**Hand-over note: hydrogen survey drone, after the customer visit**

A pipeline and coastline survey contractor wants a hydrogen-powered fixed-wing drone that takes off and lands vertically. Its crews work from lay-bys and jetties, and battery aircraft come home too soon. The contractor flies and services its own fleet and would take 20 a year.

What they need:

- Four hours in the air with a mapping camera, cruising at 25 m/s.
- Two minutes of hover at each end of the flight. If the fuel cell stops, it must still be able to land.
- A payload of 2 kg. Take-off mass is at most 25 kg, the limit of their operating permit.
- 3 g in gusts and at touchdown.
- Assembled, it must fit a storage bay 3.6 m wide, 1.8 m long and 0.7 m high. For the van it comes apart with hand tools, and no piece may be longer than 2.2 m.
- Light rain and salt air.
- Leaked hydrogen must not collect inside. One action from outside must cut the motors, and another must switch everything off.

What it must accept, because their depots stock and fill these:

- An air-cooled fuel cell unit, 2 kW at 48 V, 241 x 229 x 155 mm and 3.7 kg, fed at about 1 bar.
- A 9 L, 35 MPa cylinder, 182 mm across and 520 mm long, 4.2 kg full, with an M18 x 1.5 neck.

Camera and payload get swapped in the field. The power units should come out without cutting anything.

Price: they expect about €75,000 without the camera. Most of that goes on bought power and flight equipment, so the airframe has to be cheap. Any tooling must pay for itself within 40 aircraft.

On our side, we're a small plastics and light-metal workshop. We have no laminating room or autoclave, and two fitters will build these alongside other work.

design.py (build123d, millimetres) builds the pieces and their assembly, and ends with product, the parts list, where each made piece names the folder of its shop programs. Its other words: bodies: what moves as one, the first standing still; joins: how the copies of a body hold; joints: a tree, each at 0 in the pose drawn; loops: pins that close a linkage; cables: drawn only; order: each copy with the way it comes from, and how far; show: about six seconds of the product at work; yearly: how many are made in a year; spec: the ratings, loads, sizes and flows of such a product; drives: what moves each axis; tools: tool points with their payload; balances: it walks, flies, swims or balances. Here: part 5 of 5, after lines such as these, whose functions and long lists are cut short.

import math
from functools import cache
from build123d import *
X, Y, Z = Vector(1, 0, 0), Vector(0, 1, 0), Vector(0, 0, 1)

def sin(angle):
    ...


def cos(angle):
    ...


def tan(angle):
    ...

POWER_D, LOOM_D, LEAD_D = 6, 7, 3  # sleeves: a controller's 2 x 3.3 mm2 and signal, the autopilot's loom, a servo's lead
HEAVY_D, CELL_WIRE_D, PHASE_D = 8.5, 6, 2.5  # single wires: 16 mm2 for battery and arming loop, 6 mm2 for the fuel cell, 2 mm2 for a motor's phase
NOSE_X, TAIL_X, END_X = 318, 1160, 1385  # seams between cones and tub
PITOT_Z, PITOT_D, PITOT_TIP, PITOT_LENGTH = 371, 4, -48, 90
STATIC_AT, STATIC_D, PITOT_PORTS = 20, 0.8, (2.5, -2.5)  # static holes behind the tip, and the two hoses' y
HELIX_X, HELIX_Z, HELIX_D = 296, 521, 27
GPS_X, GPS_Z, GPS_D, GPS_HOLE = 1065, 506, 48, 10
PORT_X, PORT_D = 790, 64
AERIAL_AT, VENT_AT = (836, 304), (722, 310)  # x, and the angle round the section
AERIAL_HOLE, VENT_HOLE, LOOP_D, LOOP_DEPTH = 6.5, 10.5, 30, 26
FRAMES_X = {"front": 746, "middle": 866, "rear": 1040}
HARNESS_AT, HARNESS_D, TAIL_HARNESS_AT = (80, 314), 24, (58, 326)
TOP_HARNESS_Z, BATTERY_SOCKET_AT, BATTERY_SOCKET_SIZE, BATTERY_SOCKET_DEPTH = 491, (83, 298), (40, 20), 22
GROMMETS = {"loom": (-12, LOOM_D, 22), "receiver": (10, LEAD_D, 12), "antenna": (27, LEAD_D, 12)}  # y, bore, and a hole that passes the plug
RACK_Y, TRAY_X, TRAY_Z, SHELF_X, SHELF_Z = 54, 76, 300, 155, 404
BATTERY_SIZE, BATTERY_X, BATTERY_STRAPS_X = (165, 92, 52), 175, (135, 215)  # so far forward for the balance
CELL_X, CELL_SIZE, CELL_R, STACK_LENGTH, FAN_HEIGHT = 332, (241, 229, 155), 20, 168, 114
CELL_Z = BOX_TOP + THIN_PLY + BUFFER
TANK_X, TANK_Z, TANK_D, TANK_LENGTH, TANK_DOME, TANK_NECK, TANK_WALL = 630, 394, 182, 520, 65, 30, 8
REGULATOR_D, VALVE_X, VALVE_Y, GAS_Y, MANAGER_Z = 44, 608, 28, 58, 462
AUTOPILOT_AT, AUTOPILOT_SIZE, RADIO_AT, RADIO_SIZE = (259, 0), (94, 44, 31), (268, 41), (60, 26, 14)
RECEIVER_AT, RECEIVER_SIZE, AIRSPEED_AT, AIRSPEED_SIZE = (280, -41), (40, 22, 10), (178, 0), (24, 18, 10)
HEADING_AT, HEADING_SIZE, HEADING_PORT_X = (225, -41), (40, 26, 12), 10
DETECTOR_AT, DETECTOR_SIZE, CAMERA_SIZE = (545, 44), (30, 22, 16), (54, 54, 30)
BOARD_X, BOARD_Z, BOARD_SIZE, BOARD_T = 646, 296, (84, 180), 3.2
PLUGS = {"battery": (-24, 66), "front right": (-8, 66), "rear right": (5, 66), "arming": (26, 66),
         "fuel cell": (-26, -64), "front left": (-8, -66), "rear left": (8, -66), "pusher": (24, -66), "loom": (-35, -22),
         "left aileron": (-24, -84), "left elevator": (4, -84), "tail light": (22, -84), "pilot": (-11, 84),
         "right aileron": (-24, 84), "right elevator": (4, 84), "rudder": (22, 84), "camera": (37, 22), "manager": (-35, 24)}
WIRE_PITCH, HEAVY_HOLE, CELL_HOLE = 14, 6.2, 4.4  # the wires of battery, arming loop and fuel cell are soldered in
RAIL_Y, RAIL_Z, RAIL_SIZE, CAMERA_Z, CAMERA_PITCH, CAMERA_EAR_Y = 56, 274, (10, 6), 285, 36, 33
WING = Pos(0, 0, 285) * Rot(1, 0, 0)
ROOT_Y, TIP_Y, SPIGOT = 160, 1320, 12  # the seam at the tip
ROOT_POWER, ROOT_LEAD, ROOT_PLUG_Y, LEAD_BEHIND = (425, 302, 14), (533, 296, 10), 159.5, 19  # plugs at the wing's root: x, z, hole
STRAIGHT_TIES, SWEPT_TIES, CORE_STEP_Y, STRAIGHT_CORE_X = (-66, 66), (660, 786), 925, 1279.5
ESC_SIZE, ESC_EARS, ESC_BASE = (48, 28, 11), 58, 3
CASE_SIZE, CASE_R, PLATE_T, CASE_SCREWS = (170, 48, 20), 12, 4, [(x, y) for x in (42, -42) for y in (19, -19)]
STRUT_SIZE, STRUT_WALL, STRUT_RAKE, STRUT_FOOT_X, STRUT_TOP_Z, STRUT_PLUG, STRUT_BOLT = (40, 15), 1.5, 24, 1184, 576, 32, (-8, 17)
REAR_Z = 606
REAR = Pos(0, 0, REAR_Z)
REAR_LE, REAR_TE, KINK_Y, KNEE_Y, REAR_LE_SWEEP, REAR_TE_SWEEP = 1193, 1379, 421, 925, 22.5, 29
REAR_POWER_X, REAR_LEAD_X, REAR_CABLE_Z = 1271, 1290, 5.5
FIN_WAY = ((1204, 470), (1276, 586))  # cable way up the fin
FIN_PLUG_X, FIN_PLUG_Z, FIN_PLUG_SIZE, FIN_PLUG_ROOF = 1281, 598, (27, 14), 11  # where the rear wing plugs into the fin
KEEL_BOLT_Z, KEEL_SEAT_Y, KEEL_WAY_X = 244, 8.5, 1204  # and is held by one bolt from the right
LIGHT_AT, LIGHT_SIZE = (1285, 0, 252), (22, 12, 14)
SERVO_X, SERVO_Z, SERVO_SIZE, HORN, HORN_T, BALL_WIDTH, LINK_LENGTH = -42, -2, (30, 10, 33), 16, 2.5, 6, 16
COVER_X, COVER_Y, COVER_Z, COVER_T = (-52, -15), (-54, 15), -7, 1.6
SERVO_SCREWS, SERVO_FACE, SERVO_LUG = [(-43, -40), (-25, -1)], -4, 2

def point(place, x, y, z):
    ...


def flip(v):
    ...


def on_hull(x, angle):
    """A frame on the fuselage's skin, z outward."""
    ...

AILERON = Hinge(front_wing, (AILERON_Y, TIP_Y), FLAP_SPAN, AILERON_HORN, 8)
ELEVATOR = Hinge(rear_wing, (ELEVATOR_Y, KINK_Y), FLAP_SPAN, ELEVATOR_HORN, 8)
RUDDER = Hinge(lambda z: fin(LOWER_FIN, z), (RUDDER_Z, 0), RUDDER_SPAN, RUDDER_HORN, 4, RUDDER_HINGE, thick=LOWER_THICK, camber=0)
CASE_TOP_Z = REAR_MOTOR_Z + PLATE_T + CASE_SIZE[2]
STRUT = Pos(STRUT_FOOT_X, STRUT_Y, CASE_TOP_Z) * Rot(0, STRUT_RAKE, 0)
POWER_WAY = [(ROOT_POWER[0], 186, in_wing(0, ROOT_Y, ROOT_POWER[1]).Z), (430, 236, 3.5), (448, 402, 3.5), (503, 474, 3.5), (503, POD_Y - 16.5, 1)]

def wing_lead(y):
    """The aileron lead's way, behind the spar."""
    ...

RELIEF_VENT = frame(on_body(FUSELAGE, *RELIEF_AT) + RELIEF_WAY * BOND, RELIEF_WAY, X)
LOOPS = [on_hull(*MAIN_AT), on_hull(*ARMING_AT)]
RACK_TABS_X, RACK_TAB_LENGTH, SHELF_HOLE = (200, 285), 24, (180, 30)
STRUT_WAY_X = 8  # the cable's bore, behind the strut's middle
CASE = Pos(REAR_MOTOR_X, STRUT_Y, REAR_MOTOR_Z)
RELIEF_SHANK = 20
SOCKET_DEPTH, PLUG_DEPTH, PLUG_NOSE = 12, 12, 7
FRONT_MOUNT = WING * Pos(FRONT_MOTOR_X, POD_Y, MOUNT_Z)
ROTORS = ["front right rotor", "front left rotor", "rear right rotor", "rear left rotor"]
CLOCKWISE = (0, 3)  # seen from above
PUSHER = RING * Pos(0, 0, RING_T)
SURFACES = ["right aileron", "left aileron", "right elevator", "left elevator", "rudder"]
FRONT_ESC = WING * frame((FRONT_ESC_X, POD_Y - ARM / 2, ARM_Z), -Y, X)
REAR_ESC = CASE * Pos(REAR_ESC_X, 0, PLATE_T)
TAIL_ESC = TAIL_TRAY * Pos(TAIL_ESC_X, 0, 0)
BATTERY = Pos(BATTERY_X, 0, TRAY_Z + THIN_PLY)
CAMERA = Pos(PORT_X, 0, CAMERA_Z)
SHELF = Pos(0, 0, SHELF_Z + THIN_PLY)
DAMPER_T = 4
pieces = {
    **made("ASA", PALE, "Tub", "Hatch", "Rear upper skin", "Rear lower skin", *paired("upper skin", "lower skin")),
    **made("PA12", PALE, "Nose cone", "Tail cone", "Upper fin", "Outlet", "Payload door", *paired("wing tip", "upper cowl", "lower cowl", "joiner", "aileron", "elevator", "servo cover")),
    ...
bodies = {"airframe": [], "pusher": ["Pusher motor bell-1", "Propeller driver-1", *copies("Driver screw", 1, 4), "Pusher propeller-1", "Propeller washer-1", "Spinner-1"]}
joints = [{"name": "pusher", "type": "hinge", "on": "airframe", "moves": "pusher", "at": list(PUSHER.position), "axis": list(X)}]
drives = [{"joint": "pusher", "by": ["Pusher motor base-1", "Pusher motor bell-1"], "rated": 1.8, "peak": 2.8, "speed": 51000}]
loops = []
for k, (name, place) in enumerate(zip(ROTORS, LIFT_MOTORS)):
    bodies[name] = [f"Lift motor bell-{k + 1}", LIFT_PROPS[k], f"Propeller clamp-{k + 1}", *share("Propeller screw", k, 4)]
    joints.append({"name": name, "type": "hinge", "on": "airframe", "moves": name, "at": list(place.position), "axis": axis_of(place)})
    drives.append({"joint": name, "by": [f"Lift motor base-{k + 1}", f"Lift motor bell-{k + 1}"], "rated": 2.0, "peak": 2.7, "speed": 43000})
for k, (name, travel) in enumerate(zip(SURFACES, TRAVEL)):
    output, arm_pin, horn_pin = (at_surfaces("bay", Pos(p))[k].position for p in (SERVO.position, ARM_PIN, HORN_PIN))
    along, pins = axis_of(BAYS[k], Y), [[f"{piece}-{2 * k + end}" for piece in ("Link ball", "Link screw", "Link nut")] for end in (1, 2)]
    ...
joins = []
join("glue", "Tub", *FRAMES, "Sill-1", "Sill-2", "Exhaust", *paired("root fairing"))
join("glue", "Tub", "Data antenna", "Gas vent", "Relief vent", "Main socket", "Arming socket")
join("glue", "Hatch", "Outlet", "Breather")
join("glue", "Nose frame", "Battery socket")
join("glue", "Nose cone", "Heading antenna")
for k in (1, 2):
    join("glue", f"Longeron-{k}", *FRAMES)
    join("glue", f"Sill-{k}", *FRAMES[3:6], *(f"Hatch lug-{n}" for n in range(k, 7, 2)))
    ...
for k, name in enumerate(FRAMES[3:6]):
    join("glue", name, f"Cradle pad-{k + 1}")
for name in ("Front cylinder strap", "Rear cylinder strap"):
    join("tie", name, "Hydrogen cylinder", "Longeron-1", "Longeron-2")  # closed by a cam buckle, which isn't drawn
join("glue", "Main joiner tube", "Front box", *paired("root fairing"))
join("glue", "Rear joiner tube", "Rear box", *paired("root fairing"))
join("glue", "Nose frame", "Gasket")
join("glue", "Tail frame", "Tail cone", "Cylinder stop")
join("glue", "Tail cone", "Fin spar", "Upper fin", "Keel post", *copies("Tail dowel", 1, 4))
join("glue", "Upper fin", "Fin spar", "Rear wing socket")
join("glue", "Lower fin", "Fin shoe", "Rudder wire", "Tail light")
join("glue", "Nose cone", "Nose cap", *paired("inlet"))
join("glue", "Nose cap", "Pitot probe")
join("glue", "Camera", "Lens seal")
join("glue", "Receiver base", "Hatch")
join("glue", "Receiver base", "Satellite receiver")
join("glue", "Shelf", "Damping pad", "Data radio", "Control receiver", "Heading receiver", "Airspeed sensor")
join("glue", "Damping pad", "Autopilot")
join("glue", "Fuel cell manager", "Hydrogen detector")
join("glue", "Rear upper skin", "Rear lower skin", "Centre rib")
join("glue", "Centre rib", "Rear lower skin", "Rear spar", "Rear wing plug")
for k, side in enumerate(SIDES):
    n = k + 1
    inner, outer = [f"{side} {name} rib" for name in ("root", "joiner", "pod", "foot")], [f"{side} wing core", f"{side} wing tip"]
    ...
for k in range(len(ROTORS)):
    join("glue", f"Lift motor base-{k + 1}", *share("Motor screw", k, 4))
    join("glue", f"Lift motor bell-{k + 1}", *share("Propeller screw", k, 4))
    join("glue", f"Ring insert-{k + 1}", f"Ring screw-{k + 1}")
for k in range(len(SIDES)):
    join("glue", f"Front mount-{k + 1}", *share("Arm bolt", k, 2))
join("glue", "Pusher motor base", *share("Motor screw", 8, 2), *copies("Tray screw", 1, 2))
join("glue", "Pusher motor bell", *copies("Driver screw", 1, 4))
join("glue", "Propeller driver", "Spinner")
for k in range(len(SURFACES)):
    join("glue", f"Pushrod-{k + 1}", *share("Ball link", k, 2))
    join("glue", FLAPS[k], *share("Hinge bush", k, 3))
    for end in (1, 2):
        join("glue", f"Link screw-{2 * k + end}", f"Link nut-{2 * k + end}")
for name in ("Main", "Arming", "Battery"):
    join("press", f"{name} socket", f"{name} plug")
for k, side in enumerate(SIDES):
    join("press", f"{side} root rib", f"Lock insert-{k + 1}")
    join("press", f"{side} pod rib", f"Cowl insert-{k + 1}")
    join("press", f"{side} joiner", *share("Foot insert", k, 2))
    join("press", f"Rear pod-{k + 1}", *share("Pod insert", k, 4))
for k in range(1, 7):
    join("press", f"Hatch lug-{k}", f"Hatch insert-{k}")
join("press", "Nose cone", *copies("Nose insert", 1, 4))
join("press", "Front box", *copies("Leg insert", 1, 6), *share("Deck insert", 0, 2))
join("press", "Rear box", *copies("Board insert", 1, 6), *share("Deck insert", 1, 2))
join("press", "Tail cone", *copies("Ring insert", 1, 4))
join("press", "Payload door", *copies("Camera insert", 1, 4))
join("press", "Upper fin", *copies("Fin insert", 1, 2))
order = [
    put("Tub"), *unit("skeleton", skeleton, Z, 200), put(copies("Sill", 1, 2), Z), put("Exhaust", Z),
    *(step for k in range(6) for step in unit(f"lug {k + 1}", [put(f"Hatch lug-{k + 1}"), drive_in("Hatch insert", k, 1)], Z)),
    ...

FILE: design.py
# ---- Cables
# A sleeve with several cores is drawn as one cable, and the keyed plugs at board and units aren't drawn
# The frames' holes pass the board's plugs; in the wings the leads lie in open ways, and end in bullet contacts that pass the struts.
# Bus, 44 to 50 V: the fuel cell (2 kW, 45 A, J2) and the battery (210 A, slow fuse of 200 A; minus at J1) meet at the arming socket (J3).
#   The main plug on the right flank closes the battery's plus lead, and its pilot contacts (J23) let the fuel cell run: pulled, all is off.
#   The charger's lead then goes into its socket, between the battery's pole and the earthed pilot contact.
#   In flight the manager holds the bus to 50.4 V and the charge to 6 A, by the current and temperature that the battery reports.
# Motor rail, 44 to 50 V, 100 A in hover and 240 A at the motors' peak: from the bus through the arming plug, which cuts all five motors.
#   Five 60 A controllers (XT90 plugs, J4 to J8) each feed one motor; their signal wires run in the sleeve of their supply.
#   A lift motor's parking sensor reports to its controller by a fine lead along the phase wires, which isn't drawn
# Five converters of 5 V 5 A, each behind a fuse of its own, on the bus; diodes feed them from the motor rail should its lead fail.
#   Two feed the autopilot (loom, J9), and from it radio, receiver, air data sensor and both satellite receivers; the second also camera and tail light.
#   Three feed the servos, which stall at 2.5 A: right aileron and elevator, left aileron and elevator, rudder. Their signals come from the loom.
# The heading antenna's coaxial lead ends at the heading receiver, which powers it and reports to the autopilot.
# The fuel cell's manager runs its fans and purge valve, reads pressure sensor and hydrogen detector, shuts the gas valve, and reports by CAN.

# Places side by side in the frames' harness holes
LANES = {"power": (4, 4), "pusher": (-3, -4.5), "elevator": (-4.5, 4.5), "fin": (4.5, -4)}


def cable(d, finish, *corners):
    """A run along straight lines, bent to a little over three diameters at the corners."""
    corners = [Vector(c) for c in corners]
    ways = [(b - a).normalized() for a, b in zip(corners, corners[1:])]
    through = [(corners[0], ways[0])]
    for corner, before, after in zip(corners[1:], ways, ways[1:]):
        if (turn := before.get_angle(after)) > 0.5:
            back = max(3.2 * d * tan(turn / 2), 4)
            through += [(corner - before * back, before), (corner + after * back, after)]
    through.append((corners[-1], ways[-1]))
    return {"d": d, "finish": finish, "through": [["airframe", list(at), list(way)] for at, way in through]}


def from_plug(name, z, y=None, shift=(0, 0)):
    """Up from a plug of the board, then out to the side."""
    x0, y0 = BOARD_X + PLUGS[name][0] + shift[0], PLUGS[name][1] + shift[1]
    return [(x0, y0, BOARD_Z + BOARD_T), (x0, y0, z)] + ([(x0, math.copysign(y, y0), z)] if y else [])


def handed(side, *points):
    return [Vector(p) if side == "right" else flip(Vector(p)) for p in points]


def lane(name, upto=None):
    """Aft beside the cylinder, on the right, through the frames."""
    (y, z), (y1, z1), (a, b) = HARNESS_AT, TAIL_HARNESS_AT, LANES[name]
    start = (FRAMES_X["front"] - 22, y + a, z + b)
    return [start, (upto, y + a, z + b)] if upto else [start, (FRAMES_X["rear"] + 35, y + a, z + b), (TAIL_X - 22, y1 + a, z1 + b)]


def up_the_fin(shift, y):
    (x0, z0), (x1, z1) = FIN_WAY
    return [(x0 + shift + (z - z0) * (x1 - x0) / (z1 - z0), y, z) for z in (430, z1)]

def to_servo(place):
    return [point(place, -28.5, y, SERVO_Z + 1) for y in (COVER_Y[0] - 20, SERVO_FACE - SERVO_SIZE[2])]


def on_shelf(at, size, x=0, y=0, z=None):
    return point(SHELF, at[0] + x, at[1] + y, size[2] if z is None else z)


def to_autopilot(x, y, z):
    top = on_shelf(AUTOPILOT_AT, AUTOPILOT_SIZE, x, y, DAMPER_T + AUTOPILOT_SIZE[2] / 2 + 1)
    return [(top.X, top.Y, z), top]


def phases(route):
    """A motor's three wires side by side."""
    return [cable(PHASE_D, WIRE, *route(k * (PHASE_D + 0.1))) for k in (-1, 0, 1)]


RED, WIRE, HOSE = "#b3201c rubber", "black rubber", "#6fb3e0 plastic"
ESC_END, ESC_LANE, SIDE_Y = ESC_SIZE[0] / 2, 8, 122
CELL_END = CELL_X + CELL_SIZE[0]
cables = []
for side in ("right", "left"):
    (px, pz, _), (lx, lz, _) = ROOT_POWER, ROOT_LEAD
    socket_y, plug_y, spar_z = ROOT_PLUG_Y - SOCKET_DEPTH, ROOT_PLUG_Y + PLUG_DEPTH, REAR_Z + REAR_CABLE_Z
    strut_way = [point(STRUT, STRUT_WAY_X, 0, (z - CASE_TOP_Z + STRUT_WAY_X * sin(STRUT_RAKE)) / cos(STRUT_RAKE)) for z in (spar_z, CASE_TOP_Z - 13)]
    cables += [
        cable(POWER_D, RED, *from_plug(f"front {side}", 349), *handed(side, (CELL_END + 12, SIDE_Y, 349), (px, SIDE_Y, 349), (px, SIDE_Y, pz), (px, socket_y, pz))),
        cable(POWER_D, RED, *handed(side, (px, plug_y, pz), *(point(WING, *p) for p in POWER_WAY), point(FRONT_ESC, ESC_END, -ESC_LANE, 6.5))),
        *phases(lambda s: handed(side, point(FRONT_ESC, -ESC_END, -ESC_LANE, 7 + s), point(FRONT_MOUNT, 26, -17 - s, 14), point(FRONT_MOUNT, 26, -17 - s, 0))),
        cable(LEAD_D, WIRE, *from_plug(f"{side} aileron", 318, SIDE_Y - 8), *handed(side, (lx, SIDE_Y - 8, 318), (lx, SIDE_Y - 8, lz), (lx, socket_y, lz))),
        cable(LEAD_D, WIRE, *handed(side, (lx, plug_y, lz), *(point(WING, *wing_lead(y)) for y in (ROOT_Y + 22, CORE_STEP_Y + 8)), *to_servo(WING * AILERON.bay))),
        cable(POWER_D, RED, *from_plug(f"rear {side}", 326, 108), *handed(side, *lane("power"), (TAIL_X + 26, 62, 330), (TAIL_X + 20, 58, 385), *up_the_fin(-5, 3.3))),
        cable(POWER_D, RED, *handed(side, (REAR_POWER_X, FIN_PLUG_SIZE[1] / 2, spar_z), (REAR_POWER_X, KINK_Y + 16, spar_z), *strut_way,
                                    point(REAR_ESC, ESC_END, ESC_LANE, 7))),
        *phases(lambda s: handed(side, point(REAR_ESC, ESC_END, s - ESC_LANE, 8), point(CASE, -3, s - 3, PLATE_T + 8), point(CASE, -3, s - 3, 0))),
        cable(LEAD_D, WIRE, *from_plug(f"{side} elevator", 312, 106), *handed(side, *lane("elevator"), (TAIL_X + 12, 53.5, 330.5), (TAIL_X + 14, 46, 380), *up_the_fin(6, 2))),
        cable(LEAD_D, WIRE, *handed(side, (REAR_LEAD_X, FIN_PLUG_SIZE[1] / 2, spar_z), (REAR_LEAD_X, 130, spar_z), *to_servo(REAR * ELEVATOR.bay))),
    ]
(battery_y, battery_z), battery_x, half_pitch = BATTERY_SOCKET_AT, NOSE_X + BATTERY_SOCKET_DEPTH, WIRE_PITCH / 2
main_back, arming_back = (point(place, 0, 0, -LOOP_DEPTH) for place in LOOPS)
plus_y, minus_y, flank_y = battery_y + 9, battery_y - 9, SIDE_Y + 10
cables += [
    cable(HEAVY_D, RED, (NOSE_X - 16, plus_y, battery_z), (200, plus_y, 320), (200, BATTERY_SIZE[1] / 2, 326)),
    cable(HEAVY_D, WIRE, (NOSE_X - 16, minus_y, battery_z), (222, minus_y + 4, 322), (222, BATTERY_SIZE[1] / 2, 326)),
    cable(HEAVY_D, RED, (battery_x, plus_y, battery_z), (battery_x + 20, plus_y, battery_z), (398, flank_y, main_back.Z), (main_back.X - LOOP_D / 2, flank_y, main_back.Z)),
    cable(HEAVY_D, RED, (main_back.X + LOOP_D / 2, flank_y, main_back.Z), (arming_back.X - LOOP_D / 2, flank_y, main_back.Z)),
    cable(HEAVY_D, WIRE, (battery_x, minus_y, battery_z), (battery_x + 24, minus_y, battery_z), (394, 110, battery_z + 2), (420, flank_y, 328), (CELL_END + 12, flank_y, 328),
          *from_plug("battery", 328)[::-1]),
    cable(4, WIRE, *from_plug("pilot", 324), (main_back.X + 4, 106, 327), main_back + Vector(0, 0, -10)),
    cable(LEAD_D, WIRE, (*SHELF_HOLE, BATTERY.position.Z + BATTERY_SIZE[2]), (*SHELF_HOLE, SHELF_Z + 44), *to_autopilot(-36, 14, SHELF_Z + 44)),
]
for s, colour in ((1, RED), (-1, WIRE)):
    cables += [cable(HEAVY_D, RED, *from_plug("arming", arming_back.Z, shift=(s * half_pitch, 0)), arming_back + X * (s * half_pitch)),
               cable(CELL_WIRE_D, colour, *from_plug("fuel cell", MANAGER_Z, shift=(0, s * half_pitch)), (CELL_END, PLUGS["fuel cell"][1] + s * half_pitch, MANAGER_Z))]
for y in PITOT_PORTS:  # their bights let the nose cone come right off
    sensor = on_shelf(AIRSPEED_AT, AIRSPEED_SIZE, -AIRSPEED_SIZE[0] / 2, y, 8)
    cables.append(cable(PITOT_D, HOSE, (PITOT_TIP + PITOT_LENGTH, y, PITOT_Z), (60, y, PITOT_Z), (100, y, 362), (280, y, 362), (280, y, 389), (130, y, 389), (130, y, sensor.Z), sensor))
loom_y, receiver_y, antenna_y = (y for y, *_ in GROMMETS.values())
cables += [
    # The bight in the tail cone lets the pusher unit come out far enough to be unplugged
    cable(POWER_D, RED, *from_plug("pusher", 320, 100), *handed("left", *lane("pusher"), (TAIL_X + 8, 55, 321.5)), (1236, -48, 350), (1222, 50, 372), (1275, 42, 385),
          point(TAIL_ESC, -ESC_END - 22, ESC_LANE, 7), point(TAIL_ESC, -ESC_END, ESC_LANE, 7)),
    *phases(lambda s: [point(TAIL_ESC, ESC_END, s - ESC_LANE, 7), point(TAIL_ESC, ESC_END + 7, s - ESC_LANE, 7), point(PUSHER, s, 21, -10), point(PUSHER, s, 21, 0)]),
    cable(LEAD_D, WIRE, *from_plug("rudder", 310, 106), *lane("fin"), (KEEL_WAY_X, 62.5, 322), (KEEL_WAY_X, 2, 322), (KEEL_WAY_X, 2, 250), *handed("left", *to_servo(RUDDER.bay))),
    cable(2, WIRE, *from_plug("tail light", 310, 106), *handed("left", *lane("fin"), (KEEL_WAY_X, 62.5, 322), (KEEL_WAY_X, 2, 322), (KEEL_WAY_X, 1, LIGHT_AT[2])),
          (LIGHT_AT[0] - LIGHT_SIZE[0] / 2, 0, LIGHT_AT[2])),
    cable(LOOM_D, "grey rubber", *from_plug("loom", 322), (BOARD_X + PLUGS["loom"][0], -34, 352), (BOARD_X + PLUGS["loom"][0], -34, TOP_HARNESS_Z), (NOSE_X + 40, loom_y, TOP_HARNESS_Z),
          *to_autopilot(22, loom_y, TOP_HARNESS_Z)),
    # The receiver's lead hangs down the cylinder's side, so that the hatch lifts far enough to unplug it
    cable(LEAD_D, WIRE, (GPS_X, 0, GPS_Z), (GPS_X, 0, 493), *((x, 100 * sin(a), TANK_Z + 100 * cos(a)) for x, a in ((1030, 22), (980, 44), (900, 64), (820, 44), (760, 22))),
          (690, receiver_y, TOP_HARNESS_Z), *to_autopilot(36, receiver_y, TOP_HARNESS_Z)),
    cable(2, WIRE, (HELIX_X, 0, HELIX_Z - 14), (HELIX_X, 0, 480), (185, 0, 468), (185, HEADING_AT[1], 454),
          on_shelf(HEADING_AT, HEADING_SIZE, -HEADING_PORT_X, 0, 40), on_shelf(HEADING_AT, HEADING_SIZE, -HEADING_PORT_X)),
    cable(LEAD_D, WIRE, on_shelf(HEADING_AT, HEADING_SIZE, HEADING_PORT_X), on_shelf(HEADING_AT, HEADING_SIZE, HEADING_PORT_X, 0, 48), *to_autopilot(-29, -10, SHELF_Z + 52)),
    cable(LEAD_D, WIRE, on_shelf(RADIO_AT, RADIO_SIZE, 10), on_shelf(RADIO_AT, RADIO_SIZE, 10, 0, 60), (NOSE_X - 14, antenna_y, TOP_HARNESS_Z), (CELL_END + 8, antenna_y, TOP_HARNESS_Z),
          (670, 112, 420), (700, 104, 345), *lane("pusher", AERIAL_AT[0] - 2), point(on_hull(*AERIAL_AT), 0, 0, -12)),
    cable(LEAD_D, WIRE, on_shelf(RADIO_AT, RADIO_SIZE, -24), on_shelf(RADIO_AT, RADIO_SIZE, -24, 0, 48), *to_autopilot(-29, 10, SHELF_Z + 52)),
    cable(2, WIRE, on_shelf(RECEIVER_AT, RECEIVER_SIZE, 8), on_shelf(RECEIVER_AT, RECEIVER_SIZE, 8, 0, 40), *to_autopilot(36, -14, SHELF_Z + 44)),
    cable(2, WIRE, on_shelf(AIRSPEED_AT, AIRSPEED_SIZE, 6), on_shelf(AIRSPEED_AT, AIRSPEED_SIZE, 6, 0, 36), *to_autopilot(-36, 0, SHELF_Z + 40)),
    # The camera's lead runs round it, and lets the door down far enough to unplug it
    cable(LEAD_D, WIRE, *from_plug("camera", 311), (702, 14, 311), (716, 12, CAMERA_Z + 3), (756, 12, CAMERA_Z + 3), (760, 36, CAMERA_Z + 10), (852, 33, CAMERA_Z + 10),
          (852, 0, CAMERA_Z), (PORT_X + CAMERA_SIZE[0] / 2, 0, CAMERA_Z)),
    cable(LEAD_D, WIRE, *from_plug("manager", 335), (CELL_END + 14, 36, 345), (CELL_END + 12, 36, MANAGER_Z - 10), (CELL_END, 36, MANAGER_Z - 10)),
    cable(2, WIRE, (VALVE_X, VALVE_Y + 54, TANK_Z + 11), (VALVE_X, VALVE_Y + 54, MANAGER_Z - 10), (CELL_END, VALVE_Y + 54, MANAGER_Z - 10)),
    cable(2, WIRE, (TANK_X - 33, 0, TANK_Z - 38), (TANK_X - 33, 0, TANK_Z - 48), (CELL_END + 7, -14, TANK_Z - 48), (CELL_END + 7, -14, MANAGER_Z), (CELL_END, -14, MANAGER_Z)),
    cable(2, WIRE, (DETECTOR_AT[0], DETECTOR_AT[1] + DETECTOR_SIZE[1] / 2, CELL_Z + CELL_SIZE[2] + 9), (DETECTOR_AT[0], 74, CELL_Z + CELL_SIZE[2] + 9),
          (DETECTOR_AT[0], 74, CELL_Z + CELL_SIZE[2])),
    # Hydrogen to the stack at 1 bar, and the purge line to its vent
    cable(6, HOSE, (VALVE_X, GAS_Y, TANK_Z + 24), (VALVE_X, GAS_Y, MANAGER_Z), (CELL_END, GAS_Y, MANAGER_Z)),
    cable(6, HOSE, (CELL_END, 106, 358), (680, 114, 358), (706, 110, 330), point(on_hull(*VENT_AT), 0, 0, -34), point(on_hull(*VENT_AT), 0, 0, -16)),
    # The thermal relief blows the cylinder down through a steel-braided 41 MPa hose and a vent of its own
    cable(4, "stainless steel", (TANK_X - 12, 0, TANK_Z - 30), (TANK_X - 12, 0, 338), (660, -22, 338), (704, -74, 322),
          point(RELIEF_VENT, 0, 0, -RELIEF_SHANK - 18), point(RELIEF_VENT, 0, 0, -RELIEF_SHANK)),
]


def lift(turns):
    return {name: 360 * turns * (1 if k in CLOCKWISE else -1) for k, name in enumerate(ROTORS)}


def steer(roll, pitch, yaw):
    return {f"{name} servo": angle for name, angle in zip(SURFACES, (roll, -roll, pitch, pitch, yaw))}


product = {
    "name": "Hydrogen joined-wing VTOL drone",
    "yearly": 20,
    "balances": True,
    "pieces": pieces,
    "bodies": bodies,
    "joins": joins,
    "joints": joints,
    "loops": loops,
    "drives": drives,
    "tools": [{"on": "Camera-1", "at": list(CAMERA.position), "payload_kg": 2}],
    "cables": cables,
    "order": order,
    "show": [{"move": lift(4), "seconds": 1.6, "steady": True},
             {"move": {**lift(7), "pusher": 1080, **steer(0, -15, 0)}, "seconds": 1.4, "steady": True},
             {"move": {"pusher": 2160, **steer(20, 20, 25)}, "seconds": 1, "steady": True},
             {"move": {"pusher": 3240, **steer(-20, -20, -25)}, "seconds": 1, "steady": True},
             {"move": {**lift(9), "pusher": 3960, **steer(0, 0, 0)}, "seconds": 1, "steady": True}],
    "spec": {"size": [1550, 3200, 610], "grams": 23000, "volts": 48, "watts": 2000,
             "flows": [{"of": "hydrogen", "bar": 1, "in": [VALVE_X, 4, TANK_Z], "out": [VALVE_X, GAS_Y, TANK_Z + 22], "bore": 2.5}]},
}
